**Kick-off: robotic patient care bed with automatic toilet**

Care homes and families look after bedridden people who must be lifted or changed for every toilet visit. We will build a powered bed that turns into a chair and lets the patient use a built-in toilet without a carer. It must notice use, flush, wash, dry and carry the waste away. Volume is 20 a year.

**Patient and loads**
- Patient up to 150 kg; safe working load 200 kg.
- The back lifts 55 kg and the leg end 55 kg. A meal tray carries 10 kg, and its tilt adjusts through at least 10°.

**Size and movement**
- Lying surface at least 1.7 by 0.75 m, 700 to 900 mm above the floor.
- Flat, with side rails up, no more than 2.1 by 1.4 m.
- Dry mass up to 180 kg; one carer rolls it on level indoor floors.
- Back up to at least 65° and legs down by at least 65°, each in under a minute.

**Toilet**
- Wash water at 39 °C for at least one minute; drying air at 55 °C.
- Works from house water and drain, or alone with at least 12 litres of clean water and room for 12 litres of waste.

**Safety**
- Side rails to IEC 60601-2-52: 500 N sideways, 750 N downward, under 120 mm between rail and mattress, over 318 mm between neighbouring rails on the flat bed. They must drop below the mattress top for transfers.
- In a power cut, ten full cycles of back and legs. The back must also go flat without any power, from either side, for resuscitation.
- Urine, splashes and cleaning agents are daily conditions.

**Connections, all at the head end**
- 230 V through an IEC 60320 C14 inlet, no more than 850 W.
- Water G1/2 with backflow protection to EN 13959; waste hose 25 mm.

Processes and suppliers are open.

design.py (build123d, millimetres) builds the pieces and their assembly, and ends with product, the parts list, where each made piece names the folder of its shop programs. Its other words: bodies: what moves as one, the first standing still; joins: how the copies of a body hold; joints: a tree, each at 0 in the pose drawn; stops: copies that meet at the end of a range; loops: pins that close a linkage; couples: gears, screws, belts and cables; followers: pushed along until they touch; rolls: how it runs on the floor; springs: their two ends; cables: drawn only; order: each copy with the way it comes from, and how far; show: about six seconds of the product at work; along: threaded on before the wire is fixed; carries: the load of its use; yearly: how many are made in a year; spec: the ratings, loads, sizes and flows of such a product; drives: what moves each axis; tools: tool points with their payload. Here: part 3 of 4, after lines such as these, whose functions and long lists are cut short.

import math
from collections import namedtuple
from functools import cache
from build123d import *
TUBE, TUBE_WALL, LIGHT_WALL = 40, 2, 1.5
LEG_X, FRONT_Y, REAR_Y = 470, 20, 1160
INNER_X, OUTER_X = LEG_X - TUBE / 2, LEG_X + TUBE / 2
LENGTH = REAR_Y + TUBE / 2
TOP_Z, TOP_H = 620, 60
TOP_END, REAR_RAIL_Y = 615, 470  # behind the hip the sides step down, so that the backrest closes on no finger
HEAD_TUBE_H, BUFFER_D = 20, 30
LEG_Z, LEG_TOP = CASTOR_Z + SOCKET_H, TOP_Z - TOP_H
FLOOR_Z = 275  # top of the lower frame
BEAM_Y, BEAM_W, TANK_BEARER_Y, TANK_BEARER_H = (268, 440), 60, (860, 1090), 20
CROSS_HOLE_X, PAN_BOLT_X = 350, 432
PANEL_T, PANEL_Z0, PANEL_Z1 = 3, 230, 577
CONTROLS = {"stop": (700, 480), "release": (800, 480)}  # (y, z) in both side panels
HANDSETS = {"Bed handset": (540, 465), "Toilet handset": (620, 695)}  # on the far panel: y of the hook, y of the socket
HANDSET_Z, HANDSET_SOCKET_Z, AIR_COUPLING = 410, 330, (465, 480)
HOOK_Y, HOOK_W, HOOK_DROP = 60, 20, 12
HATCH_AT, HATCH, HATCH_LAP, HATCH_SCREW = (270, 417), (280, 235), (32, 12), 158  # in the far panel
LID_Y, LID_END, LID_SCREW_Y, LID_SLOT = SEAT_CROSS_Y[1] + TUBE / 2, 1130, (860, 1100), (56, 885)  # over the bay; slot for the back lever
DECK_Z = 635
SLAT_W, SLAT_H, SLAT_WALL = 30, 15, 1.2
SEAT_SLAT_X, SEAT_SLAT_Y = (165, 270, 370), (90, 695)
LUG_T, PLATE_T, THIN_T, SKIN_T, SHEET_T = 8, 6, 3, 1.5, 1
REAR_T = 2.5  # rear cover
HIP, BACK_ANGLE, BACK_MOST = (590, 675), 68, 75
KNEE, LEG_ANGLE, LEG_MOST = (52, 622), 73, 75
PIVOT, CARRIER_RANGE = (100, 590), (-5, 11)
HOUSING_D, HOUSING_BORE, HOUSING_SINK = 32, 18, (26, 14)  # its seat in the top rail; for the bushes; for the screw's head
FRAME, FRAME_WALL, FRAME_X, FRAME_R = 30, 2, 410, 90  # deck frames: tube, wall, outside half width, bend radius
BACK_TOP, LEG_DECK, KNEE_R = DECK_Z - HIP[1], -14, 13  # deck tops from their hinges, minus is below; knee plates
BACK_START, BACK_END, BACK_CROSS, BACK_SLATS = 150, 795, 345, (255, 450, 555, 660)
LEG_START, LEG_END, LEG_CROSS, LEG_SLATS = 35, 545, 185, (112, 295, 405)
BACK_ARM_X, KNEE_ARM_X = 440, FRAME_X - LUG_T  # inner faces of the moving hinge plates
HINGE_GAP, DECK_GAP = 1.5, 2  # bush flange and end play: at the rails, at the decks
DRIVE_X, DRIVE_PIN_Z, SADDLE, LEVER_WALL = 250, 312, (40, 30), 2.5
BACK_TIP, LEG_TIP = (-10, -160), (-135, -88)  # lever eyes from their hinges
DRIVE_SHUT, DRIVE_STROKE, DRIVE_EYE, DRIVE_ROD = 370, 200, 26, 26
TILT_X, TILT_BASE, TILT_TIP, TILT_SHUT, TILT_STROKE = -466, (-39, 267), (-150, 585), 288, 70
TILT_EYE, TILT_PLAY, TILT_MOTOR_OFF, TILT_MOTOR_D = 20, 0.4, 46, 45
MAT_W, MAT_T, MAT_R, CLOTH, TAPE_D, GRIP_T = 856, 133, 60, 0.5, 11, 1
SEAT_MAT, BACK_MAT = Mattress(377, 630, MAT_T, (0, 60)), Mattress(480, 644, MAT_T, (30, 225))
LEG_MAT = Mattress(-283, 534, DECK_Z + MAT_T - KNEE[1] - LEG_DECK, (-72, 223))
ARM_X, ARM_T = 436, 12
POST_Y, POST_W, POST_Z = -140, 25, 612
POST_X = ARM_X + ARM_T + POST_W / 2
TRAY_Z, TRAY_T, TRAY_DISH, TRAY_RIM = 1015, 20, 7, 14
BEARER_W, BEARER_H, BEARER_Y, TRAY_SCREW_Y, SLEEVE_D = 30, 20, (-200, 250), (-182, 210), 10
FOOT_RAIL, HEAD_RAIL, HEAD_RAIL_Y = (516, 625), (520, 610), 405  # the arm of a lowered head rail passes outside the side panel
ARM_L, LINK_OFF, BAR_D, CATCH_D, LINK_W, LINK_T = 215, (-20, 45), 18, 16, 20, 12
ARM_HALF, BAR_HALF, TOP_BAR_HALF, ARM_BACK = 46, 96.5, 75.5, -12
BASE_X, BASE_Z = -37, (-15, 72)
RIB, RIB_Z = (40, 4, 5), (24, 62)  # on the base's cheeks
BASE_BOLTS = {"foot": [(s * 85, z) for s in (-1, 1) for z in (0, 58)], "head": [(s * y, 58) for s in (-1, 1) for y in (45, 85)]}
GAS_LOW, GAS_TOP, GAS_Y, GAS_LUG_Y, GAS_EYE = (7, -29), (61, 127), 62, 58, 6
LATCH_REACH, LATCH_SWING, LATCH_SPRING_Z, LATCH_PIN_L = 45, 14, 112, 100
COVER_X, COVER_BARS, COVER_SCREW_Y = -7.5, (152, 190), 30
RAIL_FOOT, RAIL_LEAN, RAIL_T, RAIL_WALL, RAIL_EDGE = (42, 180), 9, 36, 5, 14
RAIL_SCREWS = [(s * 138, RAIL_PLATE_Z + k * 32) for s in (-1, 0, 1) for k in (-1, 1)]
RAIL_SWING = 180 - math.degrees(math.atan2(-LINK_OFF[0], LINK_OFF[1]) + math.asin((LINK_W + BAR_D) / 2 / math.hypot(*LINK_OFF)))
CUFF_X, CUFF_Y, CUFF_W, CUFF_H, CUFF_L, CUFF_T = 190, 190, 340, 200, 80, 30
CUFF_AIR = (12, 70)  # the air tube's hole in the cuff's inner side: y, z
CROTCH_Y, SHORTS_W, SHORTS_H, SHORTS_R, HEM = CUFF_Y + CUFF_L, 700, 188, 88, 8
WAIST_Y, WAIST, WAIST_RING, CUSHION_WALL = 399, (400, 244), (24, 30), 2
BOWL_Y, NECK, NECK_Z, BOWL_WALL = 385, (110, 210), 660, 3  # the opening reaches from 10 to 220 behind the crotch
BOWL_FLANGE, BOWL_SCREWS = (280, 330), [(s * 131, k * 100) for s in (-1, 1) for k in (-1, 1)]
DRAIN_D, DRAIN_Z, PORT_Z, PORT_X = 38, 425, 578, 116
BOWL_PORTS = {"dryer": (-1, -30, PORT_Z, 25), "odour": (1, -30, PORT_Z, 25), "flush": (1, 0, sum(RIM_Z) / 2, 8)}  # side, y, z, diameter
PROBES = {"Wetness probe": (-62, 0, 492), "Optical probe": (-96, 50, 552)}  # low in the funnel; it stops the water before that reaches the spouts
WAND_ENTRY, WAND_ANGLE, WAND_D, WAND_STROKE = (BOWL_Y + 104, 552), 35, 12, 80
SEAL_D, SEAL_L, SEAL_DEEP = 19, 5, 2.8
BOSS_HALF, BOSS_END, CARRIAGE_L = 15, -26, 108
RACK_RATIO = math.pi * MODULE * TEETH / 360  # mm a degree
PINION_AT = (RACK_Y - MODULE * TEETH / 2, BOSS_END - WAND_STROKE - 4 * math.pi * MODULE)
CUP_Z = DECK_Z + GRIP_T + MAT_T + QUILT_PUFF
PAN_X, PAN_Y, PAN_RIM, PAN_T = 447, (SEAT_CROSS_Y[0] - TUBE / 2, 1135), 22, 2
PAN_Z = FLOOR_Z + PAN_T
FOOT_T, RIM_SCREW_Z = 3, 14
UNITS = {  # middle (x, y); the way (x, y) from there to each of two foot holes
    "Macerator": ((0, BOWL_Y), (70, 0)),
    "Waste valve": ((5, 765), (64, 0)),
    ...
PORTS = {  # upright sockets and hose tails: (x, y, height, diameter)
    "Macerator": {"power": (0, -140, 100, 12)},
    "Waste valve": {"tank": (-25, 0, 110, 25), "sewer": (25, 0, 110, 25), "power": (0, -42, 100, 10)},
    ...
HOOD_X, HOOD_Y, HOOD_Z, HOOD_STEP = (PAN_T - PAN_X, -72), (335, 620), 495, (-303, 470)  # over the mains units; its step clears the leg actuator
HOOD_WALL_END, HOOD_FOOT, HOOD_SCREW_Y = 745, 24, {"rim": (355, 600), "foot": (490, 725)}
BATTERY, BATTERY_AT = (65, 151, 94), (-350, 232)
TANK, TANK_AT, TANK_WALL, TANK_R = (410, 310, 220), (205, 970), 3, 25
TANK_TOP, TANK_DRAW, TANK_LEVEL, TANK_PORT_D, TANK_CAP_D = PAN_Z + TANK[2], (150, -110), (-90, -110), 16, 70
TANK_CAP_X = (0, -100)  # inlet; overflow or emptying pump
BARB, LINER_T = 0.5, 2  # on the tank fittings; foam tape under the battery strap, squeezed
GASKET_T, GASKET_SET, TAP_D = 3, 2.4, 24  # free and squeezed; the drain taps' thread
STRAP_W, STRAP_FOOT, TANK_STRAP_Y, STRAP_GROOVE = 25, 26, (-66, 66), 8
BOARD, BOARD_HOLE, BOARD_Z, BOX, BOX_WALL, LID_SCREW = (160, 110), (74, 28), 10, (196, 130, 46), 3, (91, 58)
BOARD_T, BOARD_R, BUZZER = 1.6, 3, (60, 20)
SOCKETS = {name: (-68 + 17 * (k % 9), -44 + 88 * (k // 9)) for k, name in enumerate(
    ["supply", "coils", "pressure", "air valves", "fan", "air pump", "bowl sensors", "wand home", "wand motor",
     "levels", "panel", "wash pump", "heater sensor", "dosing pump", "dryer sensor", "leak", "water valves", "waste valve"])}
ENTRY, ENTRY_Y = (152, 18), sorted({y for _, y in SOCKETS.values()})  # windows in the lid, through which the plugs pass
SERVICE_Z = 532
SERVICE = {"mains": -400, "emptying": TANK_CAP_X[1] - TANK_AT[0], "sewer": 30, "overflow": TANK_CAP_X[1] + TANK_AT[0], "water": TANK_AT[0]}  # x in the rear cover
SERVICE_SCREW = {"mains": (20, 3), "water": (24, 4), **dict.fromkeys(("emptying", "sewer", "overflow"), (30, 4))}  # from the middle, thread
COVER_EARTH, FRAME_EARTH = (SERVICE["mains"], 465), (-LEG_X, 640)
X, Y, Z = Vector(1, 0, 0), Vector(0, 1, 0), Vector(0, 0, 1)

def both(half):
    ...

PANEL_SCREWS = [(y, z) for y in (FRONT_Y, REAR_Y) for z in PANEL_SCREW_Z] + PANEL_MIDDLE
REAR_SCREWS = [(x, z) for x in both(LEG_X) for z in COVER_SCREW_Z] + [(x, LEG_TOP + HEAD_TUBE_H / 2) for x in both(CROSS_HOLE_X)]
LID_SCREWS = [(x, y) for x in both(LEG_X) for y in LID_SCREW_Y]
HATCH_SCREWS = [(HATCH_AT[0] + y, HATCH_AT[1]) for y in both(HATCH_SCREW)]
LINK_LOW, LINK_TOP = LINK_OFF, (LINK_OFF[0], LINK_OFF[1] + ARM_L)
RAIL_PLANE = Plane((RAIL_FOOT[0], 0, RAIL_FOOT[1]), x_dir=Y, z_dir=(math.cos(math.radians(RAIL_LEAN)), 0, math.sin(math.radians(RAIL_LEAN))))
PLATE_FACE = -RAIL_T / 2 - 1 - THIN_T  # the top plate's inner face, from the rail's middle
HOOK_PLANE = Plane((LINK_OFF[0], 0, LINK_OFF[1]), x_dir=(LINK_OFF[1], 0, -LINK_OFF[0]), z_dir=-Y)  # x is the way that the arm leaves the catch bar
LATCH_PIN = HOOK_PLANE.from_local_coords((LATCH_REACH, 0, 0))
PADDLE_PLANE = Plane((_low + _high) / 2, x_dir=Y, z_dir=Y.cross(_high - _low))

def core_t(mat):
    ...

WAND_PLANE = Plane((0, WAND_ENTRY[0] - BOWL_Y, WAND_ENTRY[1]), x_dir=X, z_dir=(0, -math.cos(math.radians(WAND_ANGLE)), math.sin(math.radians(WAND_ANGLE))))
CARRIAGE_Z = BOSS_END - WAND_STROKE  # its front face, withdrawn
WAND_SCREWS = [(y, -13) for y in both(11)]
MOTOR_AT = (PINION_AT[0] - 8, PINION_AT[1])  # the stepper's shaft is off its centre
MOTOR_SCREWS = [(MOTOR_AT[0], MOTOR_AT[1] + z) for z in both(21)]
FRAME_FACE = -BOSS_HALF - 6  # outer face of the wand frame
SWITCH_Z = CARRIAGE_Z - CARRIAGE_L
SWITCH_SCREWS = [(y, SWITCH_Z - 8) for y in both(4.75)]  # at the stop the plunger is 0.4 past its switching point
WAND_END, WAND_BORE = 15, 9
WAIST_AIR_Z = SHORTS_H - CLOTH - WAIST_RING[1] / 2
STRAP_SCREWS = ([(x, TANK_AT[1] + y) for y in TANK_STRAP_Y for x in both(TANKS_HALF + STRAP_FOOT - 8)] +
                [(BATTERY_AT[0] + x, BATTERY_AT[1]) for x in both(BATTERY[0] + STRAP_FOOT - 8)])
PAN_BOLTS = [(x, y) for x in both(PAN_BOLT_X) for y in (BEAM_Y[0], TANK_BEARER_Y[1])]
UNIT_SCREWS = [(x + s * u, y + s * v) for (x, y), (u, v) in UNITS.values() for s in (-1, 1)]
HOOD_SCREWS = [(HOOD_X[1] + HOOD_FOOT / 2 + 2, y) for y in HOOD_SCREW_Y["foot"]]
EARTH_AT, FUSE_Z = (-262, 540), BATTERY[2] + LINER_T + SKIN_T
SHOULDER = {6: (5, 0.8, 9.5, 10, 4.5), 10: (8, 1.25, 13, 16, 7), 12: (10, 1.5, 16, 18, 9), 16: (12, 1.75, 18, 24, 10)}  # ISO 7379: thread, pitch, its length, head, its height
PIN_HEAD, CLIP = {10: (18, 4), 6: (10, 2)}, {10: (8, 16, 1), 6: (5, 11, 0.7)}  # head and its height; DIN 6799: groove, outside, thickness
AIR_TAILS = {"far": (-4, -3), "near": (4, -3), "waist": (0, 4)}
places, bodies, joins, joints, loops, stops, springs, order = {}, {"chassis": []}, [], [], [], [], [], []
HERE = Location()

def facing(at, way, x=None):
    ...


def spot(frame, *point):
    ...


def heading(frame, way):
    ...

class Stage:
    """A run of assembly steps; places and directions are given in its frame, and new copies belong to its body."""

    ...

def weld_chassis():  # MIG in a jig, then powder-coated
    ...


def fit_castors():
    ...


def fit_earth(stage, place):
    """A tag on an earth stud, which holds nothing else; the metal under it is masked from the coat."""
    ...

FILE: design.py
def build_equipment():
    bench = Stage()
    pan = bench.put("Equipment tray", Pos(0, 0, FLOOR_Z))
    bench.screws("Clinch nut M4", [(x, y, FLOOR_Z) for x, y in UNIT_SCREWS + STRAP_SCREWS + HOOD_SCREWS], -Z, 10, press=pan)
    bench.put("Clinch stud", Pos(*EARTH_AT, FLOOR_Z), -Z, 20, press=pan)
    for name, ((x, y), (u, v)) in UNITS.items():
        unit = bench.put(name, Pos(x, y, PAN_Z))
        bench.screws("Screw M4x8 with nylon patch", [(x + s * u, y + s * v, PAN_Z + FOOT_T) for s in (-1, 1)], Z)
        if name == "Bottle holder":
            bench.put("Agent bottle", Pos(x, y, PAN_Z + FOOT_T), Z, 40, press=unit)  # the holder's springs grip it, and it lifts out
    bench.put("Drain coupling", Pos(0, BOWL_Y, DRAIN_Z - 6), clamp="Macerator-1")
    for s in (-1, 1):
        bench.put("Battery", Pos(BATTERY_AT[0] + s * BATTERY[0] / 2, BATTERY_AT[1], PAN_Z))
    band = Stage(frame=Pos(*BATTERY_AT, PAN_Z))
    steel = band.put("Battery strap")
    band.put("Strap liner", Pos(0, 0, BATTERY[2] + LINER_T), -Z, 110, glue=steel)
    band.put("Battery fuse", Pos(0, 0, FUSE_Z), glue=steel)
    bench.fit("battery strap", band, Z, 110)
    chocks = [(BATTERY_AT[0] + x, BATTERY_AT[1] + y, PAN_Z) for x in both(BATTERY[0] / 2) for y in both(BATTERY[1] / 2 + 12)]
    bench.screws("Rubber pad", chocks, Z, glue=pan)
    bench.screws("Screw M4x8 with nylon patch", [(x, y, PAN_Z + SKIN_T) for x, y in STRAP_SCREWS[-2:]], Z)
    fit_earth(bench, Pos(*EARTH_AT, PAN_Z))
    box = bench.on("chassis", Pos(*UNITS["Controller box"][0], PAN_Z))
    box.put("Controller board", Pos(0, 0, BOARD_Z))
    box.screws("Board screw", [(x, y, BOARD_Z + BOARD_T) for x in both(BOARD_HOLE[0]) for y in both(BOARD_HOLE[1])], Z)
    box.put("Controller lid", Pos(0, 0, BOX[2]))
    box.screws("Plastic screw", [(x, y, BOX[2] + SHEET_T) for x in both(LID_SCREW[0]) for y in both(LID_SCREW[1])], Z)
    box.screws("Entry strip", [(0, y, BOX[2] + SHEET_T) for y in ENTRY_Y], Z, 15, X)
    hood = Stage()
    rim = [(y, FLOOR_Z + RIM_SCREW_Z) for y in HOOD_SCREW_Y["rim"]]
    hood.screws("Clinch nut M4", [(HOOD_X[0] + SHEET_T, *at) for at in rim], X, 10, press=hood.put("Splash hood"))
    bench.fit("splash hood", hood, Z, 230)  # once the tray is wired
    bench.screws("Screw M4x8 with nylon patch", [(-PAN_X, *at) for at in rim], -X)
    bench.screws("Screw M4x8 with nylon patch", [(x, y, PAN_Z + SHEET_T) for x, y in HOOD_SCREWS], Z)
    return bench


def fit_tanks():
    for s in (1, -1):
        shop.put("Tank", Pos(s * TANK_AT[0], TANK_AT[1], PAN_Z), Z, 400)
    for y in TANK_STRAP_Y:
        shop.put("Tank strap", Pos(0, TANK_AT[1] + y, PAN_Z), Z, 400)
    shop.screws("Screw M4x8 with nylon patch", [(x, y, PAN_Z + SKIN_T) for x, y in STRAP_SCREWS[:-2]], Z)
    for s, tank, caps, tail, switch in ((1, "Tank-1", (("Float valve", 0), ("Elbow cap", 0)), "Suction tail", "Low level switch"),
                                        (-1, "Tank-2", (("Elbow cap", -90), ("Emptying pump", 0)), "Vent tail", "High level switch")):
        top = shop.on("chassis", Pos(s * TANK_AT[0], TANK_AT[1], TANK_TOP))
        floor = Pos(0, 0, -TANK[2])
        drain = Stage(frame=top.frame * floor)
        drain.put("Drain tap")
        drain.put("Tap gasket", Pos(0, 0, -GASKET_SET), Z, 20)
        top.fit(tank + " drain", drain, -Z, 30)
        top.put("Tap nut", floor * Pos(0, 0, TANK_WALL), Z, 230)  # through the filler
        top.screws("Cap gasket", [(x, 0, 0) for x in TANK_CAP_X], Z)
        top.screws("Port gasket", [(*TANK_DRAW, 0), (*TANK_LEVEL, 0)], Z)
        for x, (cap, turn) in zip(TANK_CAP_X, caps):
            top.put(cap, Pos(x, 0, 0) * Rot(0, 0, turn), Z, 230, snap=tank)
        top.put(tail, Pos(*TANK_DRAW, 0) * Rot(0, 0, 180), Z, 210, snap=tank)
        top.put(switch, Pos(*TANK_LEVEL, 0), Z, 210, snap=tank)


def fit_bowl():
    bowl = Stage(frame=Pos(0, BOWL_Y, 0))
    pan = bowl.put("Bowl")
    for kind, at in PROBES.items():
        bowl.screws(kind, [at], -X, glue=pan)
    bowl.on("chassis", WAND).screws("Wand seal", [(0, 0, BOSS_END + SEAL_DEEP)], -Z, press=pan)
    bowl.on("chassis", WAND).screws("Washer 12", [(0, 0, BOSS_END + SEAL_DEEP)], -Z, glue=pan)  # in silicone, so that it can be prised out
    shop.fit("bowl", bowl, Z, 230)
    joins.append(["Drain coupling-1", pan, "clamp"])
    shop.screws("Screw M4x10 with thread lock", [(x, BOWL_Y + y, TOP_Z + THIN_T + 4) for x, y in BOWL_SCREWS], Z)

    unit = Stage(frame=WAND)
    unit.put("Wand frame")
    unit.step([unit.copy("Home switch"), unit.on("home switch").copy("Home switch button")], -Z, 40)
    unit.screws("Switch screw", [(6.4 - BOSS_HALF, y, z) for y, z in SWITCH_SCREWS], X)
    unit.screws("Switch nut", [(FRAME_FACE, y, z) for y, z in SWITCH_SCREWS], -X)
    gear = Pos(0, *PINION_AT)
    motor = [unit.copy("Wand stepper"), unit.on("wand pinion").copy("Wand stepper shaft", gear)]
    unit.step(motor, -X, 40)
    unit.screws("Plastic screw", [(FRAME_FACE - 1, y, z) for y, z in MOTOR_SCREWS], -X)
    slider = Stage("wand", WAND)
    tube = slider.put("Wand", glue=slider.put("Wand carriage"))
    slider.put("Wand tip", Pos(0, 0, WAND_END), weld=tube)
    unit.fit("wand", slider, Z, 230)
    unit.on("wand pinion").put("Wand pinion", gear, X, glue=motor[1])  # the flats drive it
    shop.fit("wand unit", unit, [WAND_PLANE.z_dir * -48, Y * 50 + Z * 30, Y * 250, Z * 400])
    shop.on("chassis", WAND).screws("Plastic screw", [(FRAME_FACE, y, z) for y, z in WAND_SCREWS], -X)
    unit.hinge("wand", "chassis", "wand", (0, 0, CARRIAGE_Z), Z, "slide", range=[0, WAND_STROKE])
    unit.hinge("wand pinion", "chassis", "wand pinion", (0, *PINION_AT), X, range=[0, round(WAND_STROKE / RACK_RATIO, 2)])
    stops.append({"joint": "wand", "at": WAND_STROKE, "between": ["Wand carriage-1", "Bowl-1"]})
    stops.append({"joint": "wand", "at": 0, "between": ["Wand carriage-1", "Wand frame-1"]})
    unit.hinge("home switch", "chassis", "home switch", (3.2 - BOSS_HALF, 2.5, SWITCH_Z), Z, "slide", range=[0, 0.9])


def weld_deck(body, frame, top, sign, first, start, cross, slats, arm, arm_x):
    """sign is the way along y in which the section reaches from its hinge."""
    jig, z, title = Stage(body, frame), top - FRAME / 2, body.split()[0].title().replace("Backrest", "Back")
    ring = jig.put(title + " hoop", Pos(0, sign * (start + FRAME), z) * Rot(0, 0, 90 - 90 * sign))
    tube = jig.put(first, Pos(0, sign * (start + FRAME / 2), z), -sign * Y, weld=ring)
    second = jig.put("Lever tube", Pos(0, sign * cross, z), weld=ring)
    for y in slats:
        jig.put("Deck slat", Pos(0, sign * y, top - SLAT_H / 2), weld=ring)
    for s in (-1, 1):
        jig.put(arm, Pos(s * (arm_x + LUG_T / 2) - LUG_T / 2, 0, 0), s * X, weld=tube)
    jig.put(title + " lever", Pos(sign * DRIVE_X, 0, 0), -Z, weld=[tube, second])
    return jig, ring


def fit_pin(body, d, grip, at, half, *onward):
    """A clevis pin through an eye that is 2 half wide, with its washer and clip; onward: the way out of the chassis."""
    stage, way = shop.on(body), -X if at.X < -INNER_X else X
    place = facing(at + way * half, way, Z)
    stage.put(f"Clevis pin {d}x{grip:.0f}", place, [way * (grip + 22), *onward])
    stage.put(f"Washer {d}", place * Pos(0, 0, 0.05 - grip), [way * (-3.5 * d), *onward])
    stage.put(f"Clip {d}", place * Pos(0, 0, -grip - CLIP[d][2]) * Rot(0, 0, 180), [Z * (1.2 * d), way * (-3 * d), *onward])


def fit_actuator(name, moves, base, tip, shut, stroke, fixed, rod, motor_side, *path):
    """path: the moves that take it out; a number is one along its own axis."""
    along = (tip - base).normalized()
    place = actuators[name] = facing(base, along, along.cross(motor_side * X))
    parts = [shop.on(name + " case").copy(piece, place) for piece in fixed]
    out = (tip - base).length - shut
    parts.append(shop.on(name + " rod").copy(rod, place * Pos(0, 0, out)))
    shop.step(parts, [along * move if isinstance(move, int) else move for move in path], 0)
    shop.hinge(name + " pivot", "chassis", name + " case", base, X)
    shop.hinge(name + " stroke", name + " case", name + " rod", base, along, "slide", range=[round(-out, 1), round(stroke - out, 1)])
    loops.append({"between": [name + " rod", moves], "at": spot(HERE, *tip), "axis": [1, 0, 0]})
    return [parts[0], parts[-1]]


def weld_carrier():  # one weldment, so that both sides stay in line
    jig = Stage("carrier")
    tube = jig.put("Torque tube", Pos(0, *PIVOT))
    for s in (-1, 1):
        arm = jig.put("Carrier arm", Pos(s * (ARM_X + ARM_T / 2) - ARM_T / 2, 0, 0), s * X, weld=tube)
        post = jig.put("Tray post", Pos(s * POST_X, POST_Y, POST_Z), s * X, weld=arm)
        bearer = jig.put("Tray bearer", Pos(s * POST_X, 0, TRAY_Z - BEARER_H / 2), weld=post)
        jig.screws("Bearer sleeve", [(s * POST_X, y, TRAY_Z) for y in TRAY_SCREW_Y], Z, weld=bearer)
        if s < 0:
            jig.put("Tilt tab", Pos(TILT_X, 0, 0), -Z, weld=post)
        jig.put("Foot mount", rail_frame("foot", s), s * X, weld=post)
    return jig


def rail_frame(end, s):
    turn = Rot(0, 0, 90 - 90 * s)
    if end == "foot":
        return Pos(s * FOOT_RAIL[0], POST_Y, FOOT_RAIL[1]) * turn
    return BACK * Pos(s * HEAD_RAIL[0], HEAD_RAIL_Y, HEAD_RAIL[1] - HIP[1]) * turn


def fit_rail(end, s, parent):
    name = f"{'far' if s > 0 else 'near'} {end} rail"
    frame = rail_frame(end, s)
    arm_body, link_body, latch_body = name + " arm", name + " links", name + " latch"
    low, top = Vector(LINK_LOW[0], 0, LINK_LOW[1]), Vector(LINK_TOP[0], 0, LINK_TOP[1])
    unit = Stage(parent, frame)
    base = unit.put("Rail base")
    unit.put("Spring lug", Pos(0, GAS_LUG_Y - PLATE_T / 2, 0), X, weld=base)
    cheeks = [unit.put("Base cheek", Pos(0, k * (BAR_HALF + HINGE_GAP + PLATE_T / 2), 0), k * Y, weld=base) for k in (-1, 1)]
    for k, cheek in zip((-1, 1), cheeks):
        for z in RIB_Z:
            unit.put("Cheek rib", Pos(BASE_X + PLATE_T, k * (BAR_HALF + HINGE_GAP + PLATE_T + RIB[1] / 2), z), k * Y, weld=cheek)
        unit.screws("Rail bush", [p + Y * k * (BAR_HALF + HINGE_GAP) for p in (Vector(), low)], -k * Y, 12, press=cheek)

    arm = Stage(arm_body, frame)
    inside = [arm.put("Arm skin")]
    sides = [arm.put("Arm cheek", Pos(0, THIN_T / 2 - ARM_HALF, 0), -Y, weld=inside)]
    inside += [arm.put("Cover bar", Pos(COVER_X + SKIN_T, 0, z), Y, weld=sides) for z in COVER_BARS]
    sides.append(arm.put("Arm cheek", Pos(0, ARM_HALF - THIN_T / 2, 0), Y, weld=inside))
    arm.put("Weld nut", facing((GAS_TOP[0], ARM_HALF - THIN_T, GAS_TOP[1]), -Y), [Y * -6, X * -100], weld=sides[1])
    lower = arm.put("Lower bar", HERE, Y, 160, weld=sides)
    arm.put("Upper bar", Pos(0, 0, ARM_L), Y, 140, weld=sides)
    latch = Stage(latch_body, frame)
    paddle = latch.put("Release paddle")
    hook = latch.put("Latch hook", HERE, -HOOK_PLANE.x_dir, 40, glue=paddle)
    arm.fit(latch_body, latch, [PADDLE_PLANE.z_dir * -6, X * -120])
    arm.put("Latch pin", facing(LATCH_PIN - Y * LATCH_PIN_L / 2, Y), Y, 110, press=sides)
    seat = Vector(COVER_X + SKIN_T, 0, LATCH_SPRING_Z)
    spring = arm.put("Latch spring", facing(seat, X), -X)
    arm.put("Arm cover", Pos(COVER_X, 0, 0), -X)
    arm.screws("Screw M4x8 with nylon patch", [(COVER_X, y, z) for y in both(COVER_SCREW_Y) for z in COVER_BARS], -X)
    unit.fit(arm_body, arm, X, 80)

    links = Stage(link_body, frame)
    catch = links.put("Catch bar", Pos(*low))
    bars = [links.put("Rail link", Pos(low + Y * k * (BAR_HALF - LINK_T / 2)), k * Y, weld=catch) for k in (-1, 1)]
    for k, bar in zip((-1, 1), bars):
        links.screws("Rail bush", [top + Y * k * (BAR_HALF - LINK_T)], -k * Y, 12, press=bar)
    unit.fit(link_body, links, Z, 230)
    for k in (-1, 1):
        unit.on(arm_body).screws("Rail pivot", [Y * k * BAR_HALF], k * Y)
        unit.on(link_body).screws("Rail pivot", [low + Y * k * BAR_HALF], k * Y)

    head = Stage(name, frame)
    sheet = head.put("Rail plate", Location(RAIL_PLANE.offset(PLATE_FACE)))
    lug_y = TOP_BAR_HALF + HINGE_GAP
    for k in (-1, 1):
        lug = head.put("Rail lug", Pos(0, k * (lug_y + PLATE_T / 2), 0), -X, weld=sheet)
        head.screws("Rail bush", [(0, k * lug_y, ARM_L)], -k * Y, 12, press=lug)
    shell = Stage(name, frame * Location(RAIL_PLANE))
    shell.screws("Rivet nut", [(x, y, -RAIL_T / 2) for x, y in RAIL_SCREWS], -Z, crimp=shell.put(name.capitalize()))  # set, they bulge behind the wall
    head.fit(name + " shell", shell, RAIL_PLANE.z_dir, 40)
    head.on(name, shell.frame).screws("Screw M6x16 with thread lock", [(x, y, PLATE_FACE) for x, y in RAIL_SCREWS], -Z)
    unit.fit(name + " top", head, Z, 120)
    for k in (-1, 1):
        unit.on(arm_body).screws("Rail pivot", [(0, k * TOP_BAR_HALF, ARM_L)], k * Y)
        unit.on(name).screws("Link pivot", [top + Y * k * (lug_y + PLATE_T)], k * Y)
        unit.on(name).screws("Nut M8", [top + Y * k * lug_y], -k * Y, 10)

    upper_eye, lower_eye = (Vector(x, GAS_Y, z) for x, z in (GAS_TOP, GAS_LOW))
    down = (lower_eye - upper_eye).normalized()
    strut = facing(upper_eye, down, Y.cross(down))
    unit.step([unit.on(name + " gas tube").copy("Gas spring tube", strut), unit.on(name + " gas rod").copy("Gas spring rod", strut)], X, 110)
    unit.on(arm_body).put("Spring spacer", facing((GAS_TOP[0], ARM_HALF, GAS_TOP[1]), -Y), X, 40)
    unit.on(arm_body).screws("Upper spring pivot", [(GAS_TOP[0], ARM_HALF, GAS_TOP[1])], Y)
    unit.screws("Lower spring pivot", [(GAS_LOW[0], GAS_LUG_Y, GAS_LOW[1])], Y)
    unit.screws("Nut M5", [(GAS_LOW[0], GAS_LUG_Y - PLATE_T, GAS_LOW[1])], -Y, 10)
    bed = shop.on(parent, frame)
    bed.fit(name, unit, X, 100)
    for y, z in BASE_BOLTS[end]:
        bed.screws("Screw M6x12 with thread lock", [(BASE_X - PLATE_T, y, z)], -X, 55)

    unit.hinge(latch_body, arm_body, latch_body, LATCH_PIN, -Y, range=[0, LATCH_SWING])
    unit.hinge(name, parent, arm_body, (0, 0, 0), Y, range=[0, round(RAIL_SWING, 1)], after={latch_body: LATCH_SWING}, holds_by=[hook, catch])
    unit.hinge(name + " top pivot", arm_body, name, (0, 0, ARM_L), Y)
    unit.hinge(link_body, parent, link_body, low, Y)
    unit.hinge(name + " gas eye", arm_body, name + " gas tube", upper_eye, Y)
    unit.hinge(name + " gas stroke", name + " gas tube", name + " gas rod", upper_eye, down, "slide", range=[-58, 2])
    for pair, at in (([link_body, name], top), ([name + " gas rod", parent], lower_eye)):
        loops.append({"between": pair, "at": spot(frame, *at), "axis": heading(frame, Y)})
    stops.extend([{"joint": name, "at": 0, "between": [sides[0], catch]}, {"joint": name, "at": round(RAIL_SWING, 1), "between": [bars[0], lower]},
                  {"joint": latch_body, "at": 0, "between": [paddle, inside[0]]}, {"joint": latch_body, "at": LATCH_SWING, "between": [paddle, spring.replace("Latch spring", "Arm cover")]}])
    springs.append({"copy": spring, "from": [arm_body, spot(frame, *seat)], "to": [latch_body, spot(frame, *(seat + X * 40))]})


def lay_mattress(title, body, frame, mat, grips):
    deck = shop.on(body, frame)
    strips = [deck.put("Grip strip", place, glue=slat) for place, slat in grips]  # hook and loop side as one piece; they part by hand
    bench = Stage(body, frame * Pos(0, mat.middle, GRIP_T))
    cloth = layer = bench.put(title + " base cloth")
    for k, kind in enumerate((" core", " core", " topper")):
        layer = bench.put(title + kind, Pos(0, 0, 1 + k * core_t(mat)), glue=layer)
    cover = bench.put(title + " cover", HERE, Z, 200, sew=cloth)
    bench.put(title + " tape", Pos(0, 0, TAPE_D / 2), -Z, 30, sew=cover)
    bench.put(title + " tape", Pos(0, 0, mat.thick - 1), Z, 30, sew=cover)
    deck.fit(title.lower() + " mattress", bench, Z, 200)
    joins.extend([cloth, grip, "sew"] for grip in strips)


def fit_worn_piece():
    collar = shop.put("Collar", Pos(0, BOWL_Y, NECK_Z), Z, 160, press="Bowl-1")
    bench, upper = (Stage(frame=Pos(0, 0, CUP_Z)) for _ in range(2))
    seat = bench.put("Shorts seat")
    cup = bench.put("Worn cup", Pos(0, BOWL_Y, CLOTH), Z, 120, sew=seat)
    top = upper.put("Shorts top")
    upper.put("Waist cushion", Pos(0, WAIST_Y, WAIST_AIR_Z), -Z, 120, glue=top)
    bench.fit("waist", upper)
    front = bench.put("Shorts front", HERE, -Y, sew=[seat, top])
    for s in (-1, 1):
        bench.put("Thigh cuff", Pos(s * CUFF_X, CUFF_Y + CUFF_L / 2, 0) * Rot(0, 0, 90 - 90 * s), -Y, glue=front)
    shop.fit("worn piece", bench, Z, 400)
    joins.extend([[top, seat, "sew"], [cup, collar, "press"]])  # the lip grips the neck, which slides in it as the mattress gives and lifts out for washing


def on_panel(s, y, z, depth=0):
    """The frame of a fitting in a side panel: z points out of the bed and y up."""
    return facing((s * (OUTER_X + PANEL_T - depth), y, z), s * X, s * Y)

def close_panels():
    shop.step([shop.copy("Bay lid")], [Y * 110, Z * 200], 0, turn={"at": [0, LID_Y, TOP_Z - 8], "axis": [1, 0, 0], "angle": 3})
    shop.screws("Sheet screw", [(x, y, LEG_TOP + SHEET_T) for x, y in LID_SCREWS], Z)
    shop.screws("Sheet screw", [(x, LID_Y + SHEET_T, TOP_Z - TUBE / 2) for x in both(CROSS_HOLE_X)], Y)
    shop.screws("Frame buffer", [(x, REAR_Y, LEG_TOP + HEAD_TUBE_H) for x in both(FRAME_X - FRAME / 2)], Z, glue="Head tube-1")
    rear, outward = Stage(frame=REAR), Rot(0, 180, 0)
    cover = rear.put("Rear cover")
    rear.put("Clinch stud", Pos(*COVER_EARTH, 0), -Z, 20, press=cover)
    for key, piece in (("mains", "Mains inlet"), ("water", "Inlet valve"), ("sewer", "Sewer valve"), ("emptying", "Sewer valve"), ("overflow", "Overflow outlet")):
        x, (half, m) = SERVICE[key], SERVICE_SCREW[key]
        rear.screws(f"Clinch nut M{m}", [(x + u, SERVICE_Z, REAR_T) for u in both(half)], Z, 10, press=cover)
        rear.put(piece, Pos(x, SERVICE_Z, 0) * outward, -Z, 70)
        rear.screws({3: "Inlet screw", 4: "Screw M4x8 with nylon patch"}[m], [(x + u, SERVICE_Z, -3) for u in both(half)], -Z)
    rear.put("Inlet boot", Pos(SERVICE["mains"], SERVICE_Z, 0) * outward, Z, 50, press="Mains inlet-1")
    fit_earth(rear, Pos(*COVER_EARTH, REAR_T))
    shop.fit("rear cover", rear, Y, 100)
    shop.screws("Sheet screw", [(x, LENGTH + REAR_T, z) for x, z in REAR_SCREWS], Y)
    for s, piece in ((-1, "Side panel"), (1, "Service panel")):
        side = Stage()
        panel = side.put(piece, facing((s * (OUTER_X + PANEL_T / 2) - PANEL_T / 2, 0, 0), X, Y))
        fittings = [("Stop button", "Panel nut", CONTROLS["stop"]), ("Release handle", "Panel nut", CONTROLS["release"])]
        if s > 0:
            fittings += [("Air coupling", "Panel nut", AIR_COUPLING), *[("Handset socket", "Socket nut", (y, HANDSET_SOCKET_Z)) for _, y in HANDSETS.values()]]
            side.screws("Rivet nut", [(OUTER_X + PANEL_T, *at) for at in HATCH_SCREWS], X, crimp=panel)
        for fitting, nut, at in fittings:
            side.put(fitting, on_panel(s, *at), s * X)
            side.put(nut, on_panel(s, *at, PANEL_T) * outward, -s * X)
        shop.fit(piece.lower(), side, s * X)
        shop.screws("Panel screw", [(s * (OUTER_X + PANEL_T), y, z) for y, z in PANEL_SCREWS], s * X)
    shop.put("Service hatch", on_panel(1, *HATCH_AT, -1), X)
    shop.screws("Hatch screw", [(OUTER_X + 2 * PANEL_T + 1, *at) for at in HATCH_SCREWS], X)
    for name, (y, _) in HANDSETS.items():
        shop.put(name, on_panel(1, y, HANDSET_Z), [Z * (HOOK_DROP + 2), X * 40], rests=panel)


BACK, LEG = Pos(0, *HIP) * Rot(BACK_ANGLE, 0, 0), Pos(0, *KNEE) * Rot(LEG_ANGLE, 0, 0)
WAND, REAR = Pos(0, BOWL_Y, 0) * Location(WAND_PLANE), facing((0, LENGTH + REAR_T, 0), -Y, X)
wheels, actuators = [], {}
shop = Stage(steps=order)
shop.fit("chassis", weld_chassis())
fit_castors()
for k, s in enumerate((-1, 1)):
    rail = f"Top rail-{k + 1}"
    for y, way in ((0, -Y), (TOP_END, Y)):
        shop.screws("Rail plug", [(s * LEG_X, y, TOP_Z - TOP_H / 2)], way, 25, X, press=rail)
    shop.screws("Rear rail plug", [(s * LEG_X, REAR_RAIL_Y, LEG_TOP - TUBE / 2)], -Y, 25, X, press=f"Rear rail-{k + 1}")
    shop.screws("Head tube plug", [(s * OUTER_X, REAR_Y, LEG_TOP + HEAD_TUBE_H / 2)], s * X, 25, Y, press="Head tube-1")
    for x, way in ((INNER_X, -s * X), (OUTER_X - HOUSING_SINK[1], s * X)):
        shop.screws("Carrier bush", [(s * x, *PIVOT)], way, 30, press=f"Pivot housing-{k + 1}")
    shop.screws("Hinge bush", [(s * (BACK_ARM_X + LUG_T + DECK_GAP), *HIP)], -s * X, 15, press=f"Hip lug-{k + 1}")
    shop.screws("Hinge bush", [(s * (KNEE_ARM_X - DECK_GAP), *KNEE)], s * X, 15, press=f"Knee lug-{k + 1}")
for k, x in enumerate(s * x for x in SEAT_SLAT_X for s in (-1, 1)):
    for y, way in zip(SEAT_SLAT_Y, (-Y, Y)):
        shop.screws("Slat plug", [(x, y, DECK_Z - SLAT_H / 2)], way, 20, X, press=f"Seat slat-{k + 1}")
for x, y in BOWL_SCREWS:  # set with a hand press, through the opening
    shop.put("Clinch nut M4", facing((x, BOWL_Y + y, TOP_Z), -Z), [Z * -10, X * -x, Z * 200], press="Seat plate-1")
shop.fit("equipment", build_equipment(), [Z * 52, Y * 1100])
shop.screws("Sheet screw", [(x, y, PAN_Z) for x, y in PAN_BOLTS], Z)
fit_earth(shop, Pos(*FRAME_EARTH, FLOOR_Z + 1))
fit_bowl()
fit_tanks()

back_frame, back_hoop = weld_deck("backrest", BACK, BACK_TOP, 1, "Hip tube", BACK_START, BACK_CROSS, BACK_SLATS, "Hip arm", BACK_ARM_X)
leg_frame, _ = weld_deck("leg section", LEG, LEG_DECK, -1, "Knee tube", LEG_START, LEG_CROSS, LEG_SLATS, "Knee arm", KNEE_ARM_X)
for s in (-1, 1):
    shelf = back_frame.put("Outrigger", Pos(0, HEAD_RAIL_Y, TOP_Z + 4 - HIP[1]) * Rot(0, 0, 90 - 90 * s), s * X, weld=back_hoop)
    back_frame.put("Head mount", BACK.inverse() * rail_frame("head", s), Z, weld=shelf)

shop.put("Front cover", facing((0, PAN_Y[0], 0), -Y, X), -Y, 60)
shop.screws("Sheet screw", [(x, PAN_Y[0] - SHEET_T, z) for x in both(CROSS_HOLE_X) for z in (FLOOR_Z + RIM_SCREW_Z, TOP_Z - TUBE / 2)], -Y)
shop.fit("carrier", weld_carrier(), -Y, 500)
for k, s in enumerate((-1, 1)):
    shop.on("carrier").screws("Carrier pivot", [(s * (ARM_X + ARM_T), *PIVOT)], s * X, 70)
    for y, way in zip(BEARER_Y, (-Y, Y)):
        shop.on("carrier").screws("Bearer plug", [(s * POST_X, y, TRAY_Z - BEARER_H / 2)], way, 25, X, press=f"Tray bearer-{k + 1}")

back_base, leg_base, tilt_base = Vector(DRIVE_X, BEAM_Y[0], DRIVE_PIN_Z), Vector(-DRIVE_X, BEAM_Y[1], DRIVE_PIN_Z), Vector(TILT_X, *TILT_BASE)
back_tip, leg_tip, tilt_tip = Vector(spot(BACK, DRIVE_X, *BACK_TIP)), Vector(spot(LEG, -DRIVE_X, *LEG_TIP)), Vector(TILT_X, *TILT_TIP)
big = DRIVE_SHUT, DRIVE_STROKE, ["Actuator housing", "Actuator motor"], "Actuator rod"
slim = TILT_SHUT, TILT_STROKE, ["Slim actuator " + part for part in ("gearbox", "tube", "motor", "motor cap")], "Slim actuator rod"
back_drive = fit_actuator("back actuator", "backrest", back_base, back_tip, *big, 1, 150, Z * -62, 700)
leg_drive = fit_actuator("leg actuator", "leg section", leg_base, leg_tip, *big, -1, 600)
tilt_drive = fit_actuator("carrier actuator", "carrier", tilt_base, tilt_tip, *slim, 1, Y * -120)
joins += [[f"Actuator motor-{k}", f"Actuator housing-{k}", "press"] for k in (1, 2)]
joins += [[f"Slim actuator {a}-1", f"Slim actuator {b}-1", "press"] for a, b in (("tube", "gearbox"), ("motor", "gearbox"), ("motor cap", "motor"))]
fit_pin("back actuator case", 10, 28.2, back_base, DRIVE_EYE / 2)
fit_pin("leg actuator case", 10, 28.2, leg_base, DRIVE_EYE / 2, Z * 400)
fit_pin("carrier actuator case", 6, 28.2, tilt_base, (TILT_EYE + TILT_PLAY) / 2 + THIN_T)
fit_pin("carrier actuator rod", 6, 21.8, tilt_tip, TILT_EYE / 2)
close_panels()
shop.fit("back frame", back_frame, [Y * 30, Z * 300])
shop.fit("leg frame", leg_frame, -Y, 200)
for s in (-1, 1):
    shop.on("backrest").screws("Hinge screw", [(s * (BACK_ARM_X + LUG_T), *HIP)], s * X)
    shop.on("backrest").screws("Nut M10", [(s * BACK_ARM_X, *HIP)], -s * X, 12)
    shop.on("leg section").put("Nut M10", facing((s * FRAME_X, *KNEE), s * X), Z, 80)  # held in an open spanner while the screw goes in
    shop.on("leg section").screws("Hinge screw", [(s * KNEE_ARM_X, *KNEE)], -s * X)
fit_pin("back actuator rod", 10, 28.2, back_tip, DRIVE_ROD / 2, Z * 30, Y * 500)
fit_pin("leg actuator rod", 10, 28.2, leg_tip, DRIVE_ROD / 2)
shop.hinge("backrest", "chassis", "backrest", (0, *HIP), X, range=[-BACK_ANGLE, BACK_MOST - BACK_ANGLE])
shop.hinge("leg section", "chassis", "leg section", (0, *KNEE), X, range=[-LEG_ANGLE, LEG_MOST - LEG_ANGLE])
shop.hinge("carrier", "chassis", "carrier", (0, *PIVOT), X, range=list(CARRIER_RANGE))

for s in (-1, 1):
    fit_rail("foot", s, "carrier")
    fit_rail("head", s, "backrest")
lay_mattress("Seat", "chassis", Pos(0, 0, DECK_Z), SEAT_MAT, [(Pos(s * SEAT_SLAT_X[1], BOWL_Y, 0), f"Seat slat-{k}") for k, s in ((3, -1), (4, 1))])
lay_mattress("Back", "backrest", BACK * Pos(0, 0, BACK_TOP), BACK_MAT, [(Pos(0, BACK_SLATS[k], 0) * Rot(0, 0, 90), f"Deck slat-{k + 1}") for k in (0, 3)])
lay_mattress("Leg", "leg section", LEG * Pos(0, 0, LEG_DECK), LEG_MAT, [(Pos(0, -LEG_SLATS[k], 0) * Rot(0, 0, 90), f"Deck slat-{k + 5}") for k in (0, 2)])
fit_worn_piece()
table = Stage("carrier", Pos(0, 0, TRAY_Z))
feet = [(x, y, 0) for x in both(POST_X) for y in TRAY_SCREW_Y]
table.screws("Tray insert", feet, -Z, 20, press=table.put("Meal tray"))  # knurled, and set hot
shop.fit("meal tray", table, Z, 100)
for x, y, _ in feet:
    shop.on("carrier").put("Thumb screw", facing((x, y, TRAY_Z - BEARER_H), -Z), [Z * -40, *[Y * 130, X * (x / 2)] * (y > 0)])
joints.sort(key=lambda joint: joint["on"] != "chassis")


# ================================================================ cables and hoses, all
End = namedtuple("End", "body at out")  # out: the way in which the cable leaves its terminal


def end_at(frame, at, out, body="chassis"):
    return End(body, Vector(spot(frame, *at)), Vector(heading(frame, out)))


def port(unit, name, aside=0):
    x, y, top, _ = PORTS[unit][name]
    return end_at(Pos(*UNITS[unit][0], PAN_Z), (x + aside, y, top), Z)


def socket(name):
    return end_at(Pos(*UNITS["Controller box"][0], PAN_Z), (*SOCKETS[name], BOARD_Z + BOARD_T), Z)


def service(name, depth=50, up=0):
    return end_at(REAR, (SERVICE[name], SERVICE_Z + up, depth), Z)


def control(s, name, aside=0, up=0):
    return end_at(on_panel(s, *CONTROLS[name]), (aside, up, {"stop": -47, "release": -34}[name]), -Z)


def bowl_port(name):
    side, y, z, _ = BOWL_PORTS[name]
    return end_at(HERE, (side * PORT_X, BOWL_Y + y, z), side * X)


def probe(name, up=0):
    x, y, z = PROBES[name]
    return end_at(HERE, (x - 14, BOWL_Y + y, z + up), -X)


def tank_top(s, at, out):
    return end_at(Pos(s * TANK_AT[0], TANK_AT[1], TANK_TOP), at, out)


def tank_cap(s, k, out):
    return tank_top(s, Vector(TANK_CAP_X[k], 0, SERVICE_Z - TANK_TOP) + out * 45, out)


def battery_pole(s, k):
    return end_at(Pos(*BATTERY_AT, PAN_Z), (s * BATTERY[0] / 2 + k * 22, 60, BATTERY[2] + 6), Z)


def lead(d, finish, a, b, height=None, *via):
    """Straight runs and bends of 3.2 d from a to b. Upright ends, and corners that are given as (x, y), lie at height."""
    above = [[Vector(end.at.X, end.at.Y, height)] * (end.out == Z) if height else [] for end in (a, b)]
    corners = [a.at, *above[0], *[Vector(*p, height) if len(p) == 2 else Vector(p) for p in via], *above[1], b.at]
    for end, k in ((a, 1), (b, -1)):
        if (corners[k if k > 0 else -2] - end.at).cross(end.out).length > 0.01:  # it leaves its terminal straight
            corners.insert(k, end.at + end.out * (4 * d + 2))
    through = [(a.at, a.out)]
    for before, here, after in zip(corners, corners[1:], corners[2:]):
        u, v = (here - before).normalized(), (after - here).normalized()
        reach = 3.2 * d * math.tan(math.radians(u.get_angle(v) / 2))
        if reach > 0.5:
            through += [(here - u * reach, u), (here + v * reach, v)]
    through.append((b.at, -b.out))
    held = [a.body] + ["chassis"] * (len(through) - 2) + [b.body]
    held[-3:-1] = [b.body] * 2 if b.body != "chassis" else held[-3:-1]  # the last bend goes along with a moving end
    return {"d": d, "finish": finish, "through": [[body, spot(HERE, *p), heading(HERE, way)] for body, (p, way) in zip(held, through)]}


WIRE, MAINS, EARTH, WATER, WASTE, AIR, AMBER = "black rubber", "grey rubber", "green rubber", "blue rubber", "dark grey rubber", "white rubber", "#b9925a rubber"
waste_valve, wand_tail = Pos(*UNITS["Waste valve"][0], PAN_Z), end_at(WAND, (25, 0, CARRIAGE_Z - 20), X, "wand")
glands = {name: end_at(actuators[name], (-82, 0, 42), -X, name + " case") for name in ("back actuator", "leg actuator")}
releases = sorted((end_at(actuators["back actuator"], (-82, y, 42), -X, "back actuator case") for y in both(15)), key=lambda end: end.at.X)
boot = end_at(actuators["carrier actuator"], (-TILT_MOTOR_OFF - 34, 0, 30), -X, "carrier actuator case")
fuse = [end_at(Pos(*BATTERY_AT, PAN_Z + FUSE_Z), (x, 0, 18), Z) for x in both(10.5)]
tags = [end_at(frame, (0, 12, 12), Z) for frame in (Pos(*EARTH_AT, PAN_Z), Pos(*FRAME_EARTH, FLOOR_Z + 1), REAR * Pos(*COVER_EARTH, REAR_T))]
sockets = {name: on_panel(1, y, HANDSET_SOCKET_Z) for name, (_, y) in HANDSETS.items()}
coupling, cuff_y, over_thigh = on_panel(1, *AIR_COUPLING), CUFF_Y + CUFF_L / 2, CUP_Z + CUFF_H + 13
cushions = {  # where each air tube leaves its cushion, and where it turns up between the cuffs
    **{name: (end_at(Pos(0, cuff_y, CUP_Z), (s * (CUFF_X - CUFF_W / 2 + 5), s * CUFF_AIR[0], CUFF_AIR[1]), -s * X), (4 * s, cuff_y + s * CUFF_AIR[0]))
       for name, s in (("near", -1), ("far", 1))},
    "waist": (end_at(Pos(0, WAIST_Y, CUP_Z), (0, CUSHION_WALL - WAIST[1] / 2, WAIST_AIR_Z), -Y), (0, CROTCH_Y - 21)),
}

# Water: inlet valve with its double check valve -> solenoid and float valve -> clean tank, which overflows through the rear cover -> pump -> valve block.
#   From there the flush, 5 l/min, goes cold to the bowl's rim; the wash, 0.8 l/min, through the heater and past the dosing pump to the wand.
# Waste: bowl -> macerator -> three-way valve -> sewer, or waste tank, which its own pump empties through the rear cover.
hoses = [
    lead(13, WATER, service("water"), tank_cap(1, 0, Y)),
    lead(25, WATER, tank_cap(1, 1, Y), service("overflow")),
    lead(8, WATER, tank_top(1, (TANK_DRAW[0], TANK_DRAW[1] - 25, 16), -Y), port("Wash pump", "in"), 470),
    lead(8, WATER, port("Wash pump", "out"), port("Water valve block", "in"), 440),
    lead(8, WATER, port("Water valve block", "flush"), bowl_port("flush"), 545, (170, 470), (170, BOWL_Y, BOWL_PORTS["flush"][2])),
    lead(8, WATER, port("Water valve block", "wand"), port("Water heater", "in"), 460),
    lead(8, WATER, port("Water heater", "out"), port("Dosing pump", "in"), 440, (170, 575)),
    lead(5, WATER, end_at(Pos(*UNITS["Bottle holder"][0], PAN_Z), (0, 0, FOOT_T + 210), Z), port("Dosing pump", "agent"), 515),
    lead(8, WATER, port("Dosing pump", "out"), wand_tail, 500, (140, 440), (185, 490), (185, 550), (130, 520)),
    lead(25, WASTE, end_at(Pos(0, BOWL_Y, PAN_Z), (0, 90, 35), Y), end_at(waste_valve, (-5, -70, 35), -Y)),
    lead(25, WASTE, port("Waste valve", "sewer"), service("sewer"), SERVICE_Z),
    lead(25, WASTE, port("Waste valve", "tank"), tank_cap(-1, 0, X), SERVICE_Z, (-20, TANK_AT[1])),
    lead(25, WASTE, tank_cap(-1, 1, Y), service("emptying")),
    lead(25, AIR, port("Dryer", "air"), bowl_port("dryer"), PORT_Z),
    lead(25, AIR, port("Odour filter", "air"), bowl_port("odour"), PORT_Z),
    lead(8, AIR, tank_top(-1, (TANK_DRAW[0], TANK_DRAW[1] - 25, 16), -Y), port("Odour filter", "vent"), 475, (-55, 710), (400, 710)),
    lead(6, AIR, port("Air pump", "out"), port("Air valve block", "in"), 385),
]
for k, (name, (end, (x, y))) in enumerate(cushions.items()):
    (u, v), lane, plug = AIR_TAILS[name], 411 - 8 * k, end_at(coupling, (8 * (k - 1), 26, 24), Y)
    hoses += [lead(6, AIR, port("Air valve block", name), end_at(coupling, (u, v, -30), -Z), 540 + 8 * k,
                   (lane, 240), (lane, AIR_COUPLING[0] + u), (lane, AIR_COUPLING[0] + u, AIR_COUPLING[1] + v)),
              lead(6, AMBER, end, plug, 650, (x, y, end.at.Z), (x, y, over_thigh), (340 - 6 * k, y, over_thigh), (450, plug.at.Y, 900), (450, plug.at.Y, 700))]

# Supply rails
#   230 V, 4 A: fused and switched inlet -> 10 mA residual-current breaker in the relay unit -> power supply, and through the stop contactor and solid-state relay -> water heater (2.2 A).
#   Earth: inlet -> stud on the rear cover, and relay unit -> studs on the equipment tray and the chassis, power supply and heater.
#   24 V, 12.5 A: power supply -> actuator box, which charges the two batteries in series (24 V, 7 Ah, fused 20 A in their link); they carry peaks and power cuts.
#   24 V stopped, 12.5 A: actuator box -> stop contactor in the relay unit -> macerator, dryer, emptying pump and controller; the first three never run together.
#   24 V controller, 4.5 A, fused 6.3 A: relay unit -> socket "supply". 5 V, 0.3 A: regulator on the controller board -> logic, sensors and toilet handset.
# Drivers and inputs
#   Back (4 A), leg (4 A) and carrier (1.5 A) actuators, their end switches and Hall encoders: 6 A channels of the actuator box, one cable each.
#   By the encoders the box lets the tray tilt only while the leg section hangs, and the leg section rise only under a level tray; a rise in current stops and backs off each drive.
#   Bed handset, whose keys act only while held: actuator box. Toilet handset (wash, flush, dry, cancel, warmth, cushions, tank or sewer, empty): serial line of socket "panel".
#   Stop buttons on both sides, in series: one contact in the coil of the stop contactor, one in the motor relay of the actuator box.
#   Release handles on both sides: a Bowden cable each frees the back actuator's screw, so that the backrest sinks flat without power, for resuscitation.
#   Macerator (8 A), dryer (4.2 A), emptying pump (2.5 A), heater: relays in the relay unit, whose coils the controller drives through socket "coils".
#   Wash pump (1.7 A), air pump (0.4 A): power MOSFETs. Stepper, valves, dosing pump, fan (0.2 A each at most): small MOSFETs. The inlet solenoid's lead loops through the valve block.
#   Wetness and optical probes, two thermistors, pressure sensor, leak probe (it shuts the inlet solenoid): analogue inputs. Level switches, home switch: digital inputs.
# Each lead ends in a plug or tag and is tied to the tray or the frame; plugs and ties aren't drawn
cables = hoses + [
    lead(8, MAINS, service("mains", 32, 3), port("Relay unit", "mains"), 440, (SERVICE["mains"], 780, SERVICE_Z + 3), (-290, 640)),
    lead(3, EARTH, service("mains", 32, -5), tags[2], None, (SERVICE["mains"], 1132, SERVICE_Z - 5), (SERVICE["mains"], 1132, COVER_EARTH[1] + 12)),
    lead(7, MAINS, port("Relay unit", "psu"), port("Power supply", "mains"), 400, (-335, 508)),
    lead(7, MAINS, port("Relay unit", "heater"), port("Water heater", "power"), 425, (-105, 450), (80, 450), (80, 615), (380, 650)),
    lead(3, EARTH, port("Relay unit", "earth", -2), tags[0], 378, (-235, 526)),
    lead(3, EARTH, port("Relay unit", "earth", 2), tags[1], 385, (-235, 526), (-290, 590), (-435, 600), (-435, 652)),
    lead(8, WIRE, port("Power supply", "24 V"), port("Actuator box", "psu"), 395),
    lead(3, "red rubber", battery_pole(-1, -1), port("Actuator box", "battery", -2), 405),
    lead(3, WIRE, battery_pole(1, 1), port("Actuator box", "battery", 2), 415, (-310, 330)),
    *[lead(3, WIRE, battery_pole(s, -s), end, 410) for s, end in zip((-1, 1), fuse)],
    lead(8, WIRE, port("Actuator box", "24 V"), port("Relay unit", "24 V"), 470),
    lead(5, WIRE, port("Actuator box", "stop"), control(-1, "stop", -4, -3), 477, (-401, 704)),
    lead(5, WIRE, port("Relay unit", "stop"), control(-1, "stop", 4, -3), 455, (-182, 600), (-400, 696, 477)),
    lead(5, WIRE, control(1, "stop"), control(-1, "stop", 0, 4), 465, (420, 700, 480), (420, 806), (-375, 806), (-375, 700, 484)),
    *[lead(5, WIRE, control(s, "release"), end, 495, (x, CONTROLS["release"][0], CONTROLS["release"][1]), (x, 600), (x, 205))
      for s, x, end in zip((-1, 1), (200, 300), releases)],
    lead(5, WIRE, port("Actuator box", "handset"), end_at(sockets["Bed handset"], (0, 0, -18), -Z), 430, (-329, 795), (445, 795), (445, 465), (445, 465, HANDSET_SOCKET_Z)),
    lead(4, WIRE, socket("panel"), end_at(sockets["Toilet handset"], (0, 0, -18), -Z), 375, (-226, 806), (435, 806), (435, 695), (435, 695, HANDSET_SOCKET_Z)),
    *[lead(5, WIRE, end_at(sockets[name], (0, -24, 20), -Y), end_at(on_panel(1, hook, HANDSET_Z), (0, -96, 11), -Y), 255, (OUTER_X + PANEL_T + 20, y), (OUTER_X + PANEL_T + 11, hook))
      for name, (hook, y) in HANDSETS.items()],  # coiled cords that reach the patient; the coils aren't drawn
    lead(6, WIRE, port("Actuator box", "back"), glands["back actuator"], 432, (-300, 700), (-85, 590), (-85, 170), (190, 170)),
    lead(6, WIRE, port("Actuator box", "leg"), glands["leg actuator"], 440, (-300, 560), (-290, 500, 470)),
    lead(5, WIRE, port("Actuator box", "tilt"), boot, 430, (-432, 560), (-432, 110, 390), (-442, 60, 250), (-442, -60, 222), (-450, -135, 215)),
    lead(7, WIRE, port("Relay unit", "macerator"), port("Macerator", "power"), 405, (-127, 450), (-65, 430), (-65, 270)),
    lead(6, WIRE, port("Relay unit", "dryer"), port("Dryer", "power"), 420),
    lead(6, WIRE, port("Relay unit", "emptying"), tank_top(-1, (TANK_CAP_X[1], -26, 15), Z), None, (-171, 544, 420), (-275, 700, 420), (-320, 785, 545), (-305, 944, 545)),
    lead(5, WIRE, port("Relay unit", "controller"), socket("supply"), 385),
    lead(5, WIRE, port("Relay unit", "coils"), socket("coils"), 395),
    lead(4, WIRE, socket("pressure"), port("Air valve block", "pressure"), 448, (-172, 440), (-172, 180)),
    lead(4, WIRE, socket("air valves"), port("Air valve block", "power"), 480, (-162, 560), (-162, 230)),
    lead(4, WIRE, socket("fan"), port("Odour filter", "power"), 450, (-166, 700), (-166, 790), (425, 790), (425, 420)),
    lead(4, WIRE, socket("air pump"), port("Air pump", "power"), 390, (-85, 600), (-85, 290), (100, 290)),
    lead(4, WIRE, socket("bowl sensors"), probe("Optical probe", 1.5), 465, (-145, 435), (-145, 435, 553.5)),
    lead(3, WIRE, probe("Optical probe", -1.5), probe("Wetness probe"), None, (-130, 435, 550.5), (-130, BOWL_Y, 492)),
    lead(4, WIRE, socket("wand home"), end_at(WAND, (3.2 - BOSS_HALF, 0, SWITCH_Z - 11.5), -Z), 380, (-115, 700), (-115, 760), (-55, 760), (-45, 725)),
    lead(4, WIRE, socket("wand motor"), end_at(WAND, (FRAME_FACE - 24, *MOTOR_AT), -X), 415, (-95, 758), (-62, 758), (-62, 640)),
    lead(4, WIRE, socket("levels"), tank_top(-1, (TANK_LEVEL[0] - 2, TANK_LEVEL[1], 12), Z), 535),
    lead(3, WIRE, tank_top(-1, (TANK_LEVEL[0] + 2, TANK_LEVEL[1], 12), Z), tank_top(1, (*TANK_LEVEL, 12), Z), 552),
    lead(5, WIRE, socket("wash pump"), port("Wash pump", "power"), 400, (-209, 795), (320, 795), (320, 675)),
    lead(4, WIRE, socket("heater sensor"), port("Water heater", "sensor"), 415, (-192, 800), (410, 800), (410, 575)),
    lead(4, WIRE, socket("dosing pump"), port("Dosing pump", "power"), 408, (-175, 790), (100, 790), (100, 330)),
    lead(4, WIRE, socket("dryer sensor"), port("Dryer", "sensor"), 410, (-150, 700), (-160, 420)),
    lead(4, WIRE, socket("leak"), port("Leak probe", "signal"), 345, (-141, 802), (90, 802), (90, 500)),
    lead(4, WIRE, socket("water valves"), port("Water valve block", "power"), 385, (-124, 798), (110, 798)),
    lead(4, WIRE, port("Water valve block", "inlet"), tank_top(1, (0, -44, 36), -Y), TANK_TOP + 36, (TANK_AT[0], 780)),
    lead(4, WIRE, socket("waste valve"), port("Waste valve", "power"), 400, (-107, 770), (-55, 770)),
]

# ================================================================ pieces
STEEL, STRONG, CREAM, WHITE, BLACK = "mild steel S235", "structural steel S355", "#e2ddcf paint", "#ecebe6 paint", "#1c1c1e paint"


def made(material, finish, *names, **more):
    return {name: {"folder": name.lower().replace(" ", "_"), "material": material, "finish": finish, **more} for name in names}


def tapped(d, *spans, male=False, pitch=None):
    pitch = pitch or {4: 0.7, 5: 0.8, 6: 1, 8: 1.25, 10: 1.5, 12: 1.75}[d]
    return [{"male": male, "d": d, "pitch": pitch, "from": list(a), "to": list(b)} for a, b in spans]


def bought(name, grams, material, finish, **more):
    return {"bought": name, "grams": grams, "material": material, "finish": finish, **more}


def shoulder(d, length, grams):
    m, pitch, reach = SHOULDER[d][:3]
    return bought(f"shoulder screw {d} x {length}, M{m}, ISO 7379, 12.9, thread lock", grams, "alloy steel 12.9", "zinc steel",
                  threads=tapped(m, ((0, 0, -2 * pitch), (0, 0, -reach)), male=True))


def castor(kind, name):
    return {kind + " stem": bought(name, 190, "steel", "#d9d6c8 plastic", threads=tapped(12, ((0, 0, 0), (0, 0, 25)), male=True)),
            kind + " fork": bought(name, 480, "steel", "#d9d6c8 plastic"), kind + " wheel": bought(name, 360, "polyurethane", "#62646c plastic")}


def bush(size, grams):
    return bought(f"flanged plain bush {size}, plastic", grams, "filled pa6 with solid lubricant", "light grey plastic")


def steel_bush(size, grams):
    return bought(f"flanged composite bush {size}", grams, "mild steel strip with sintered bronze and PTFE lining", "tin-plated steel")


def panel_thread(d, length):
    return tapped(d, ((0, 0, 0), (0, 0, -length)), male=True, pitch=1.5)


DRIVE_NAME = "care bed linear actuator 24 V 4 A, 6000 N, 5 mm/s, stroke 200, self-locking worm and lead screw, push only, damped quick release, end switches, Hall encoder, IP54"
TILT_NAME = "linear actuator 24 V 1.5 A, 1500 N (2500 N at rest), 6 mm/s, stroke 70, self-locking lead screw, end switches, Hall encoder, IP54"
GAS_NAME = "short gas spring 6/15 with welded eyes, 60 stroke, 168 long, 150 N"
STEPPER_NAME = "geared stepper motor 35BYJ412, 24 V 0.2 A, 1:42.5, 0.15 N m"
SWITCH_NAME = "subminiature microswitch with a plunger, 20 x 10 x 6.4, 5 A"
GREY, DARK = "light grey plastic", "black plastic"

pieces = {
    **made(STEEL, CREAM, "Leg", "Castor socket", "Top rail", "Rear rail", "Lower rail", "Cross tube", "Head tube", "Tank bearer", "Seat slat", "Seat plate", "Hip lug", "Knee lug",
           "Pivot housing", "Tilt bracket", "Back hoop", "Leg hoop", "Hip tube", "Knee tube", "Deck slat", "Hip arm", "Back lever", "Leg lever", "Head mount"),
    **made(STEEL, WHITE, "Foot mount", "Tray post", "Tray bearer", "Tilt tab", "Rail base", "Base cheek", "Cheek rib", "Spring lug", "Arm skin", "Cover bar", "Arm cover"),
    **made(STRONG, CREAM, "Drive beam", "Drive tab", "Lever tube", "Knee arm", "Outrigger"),
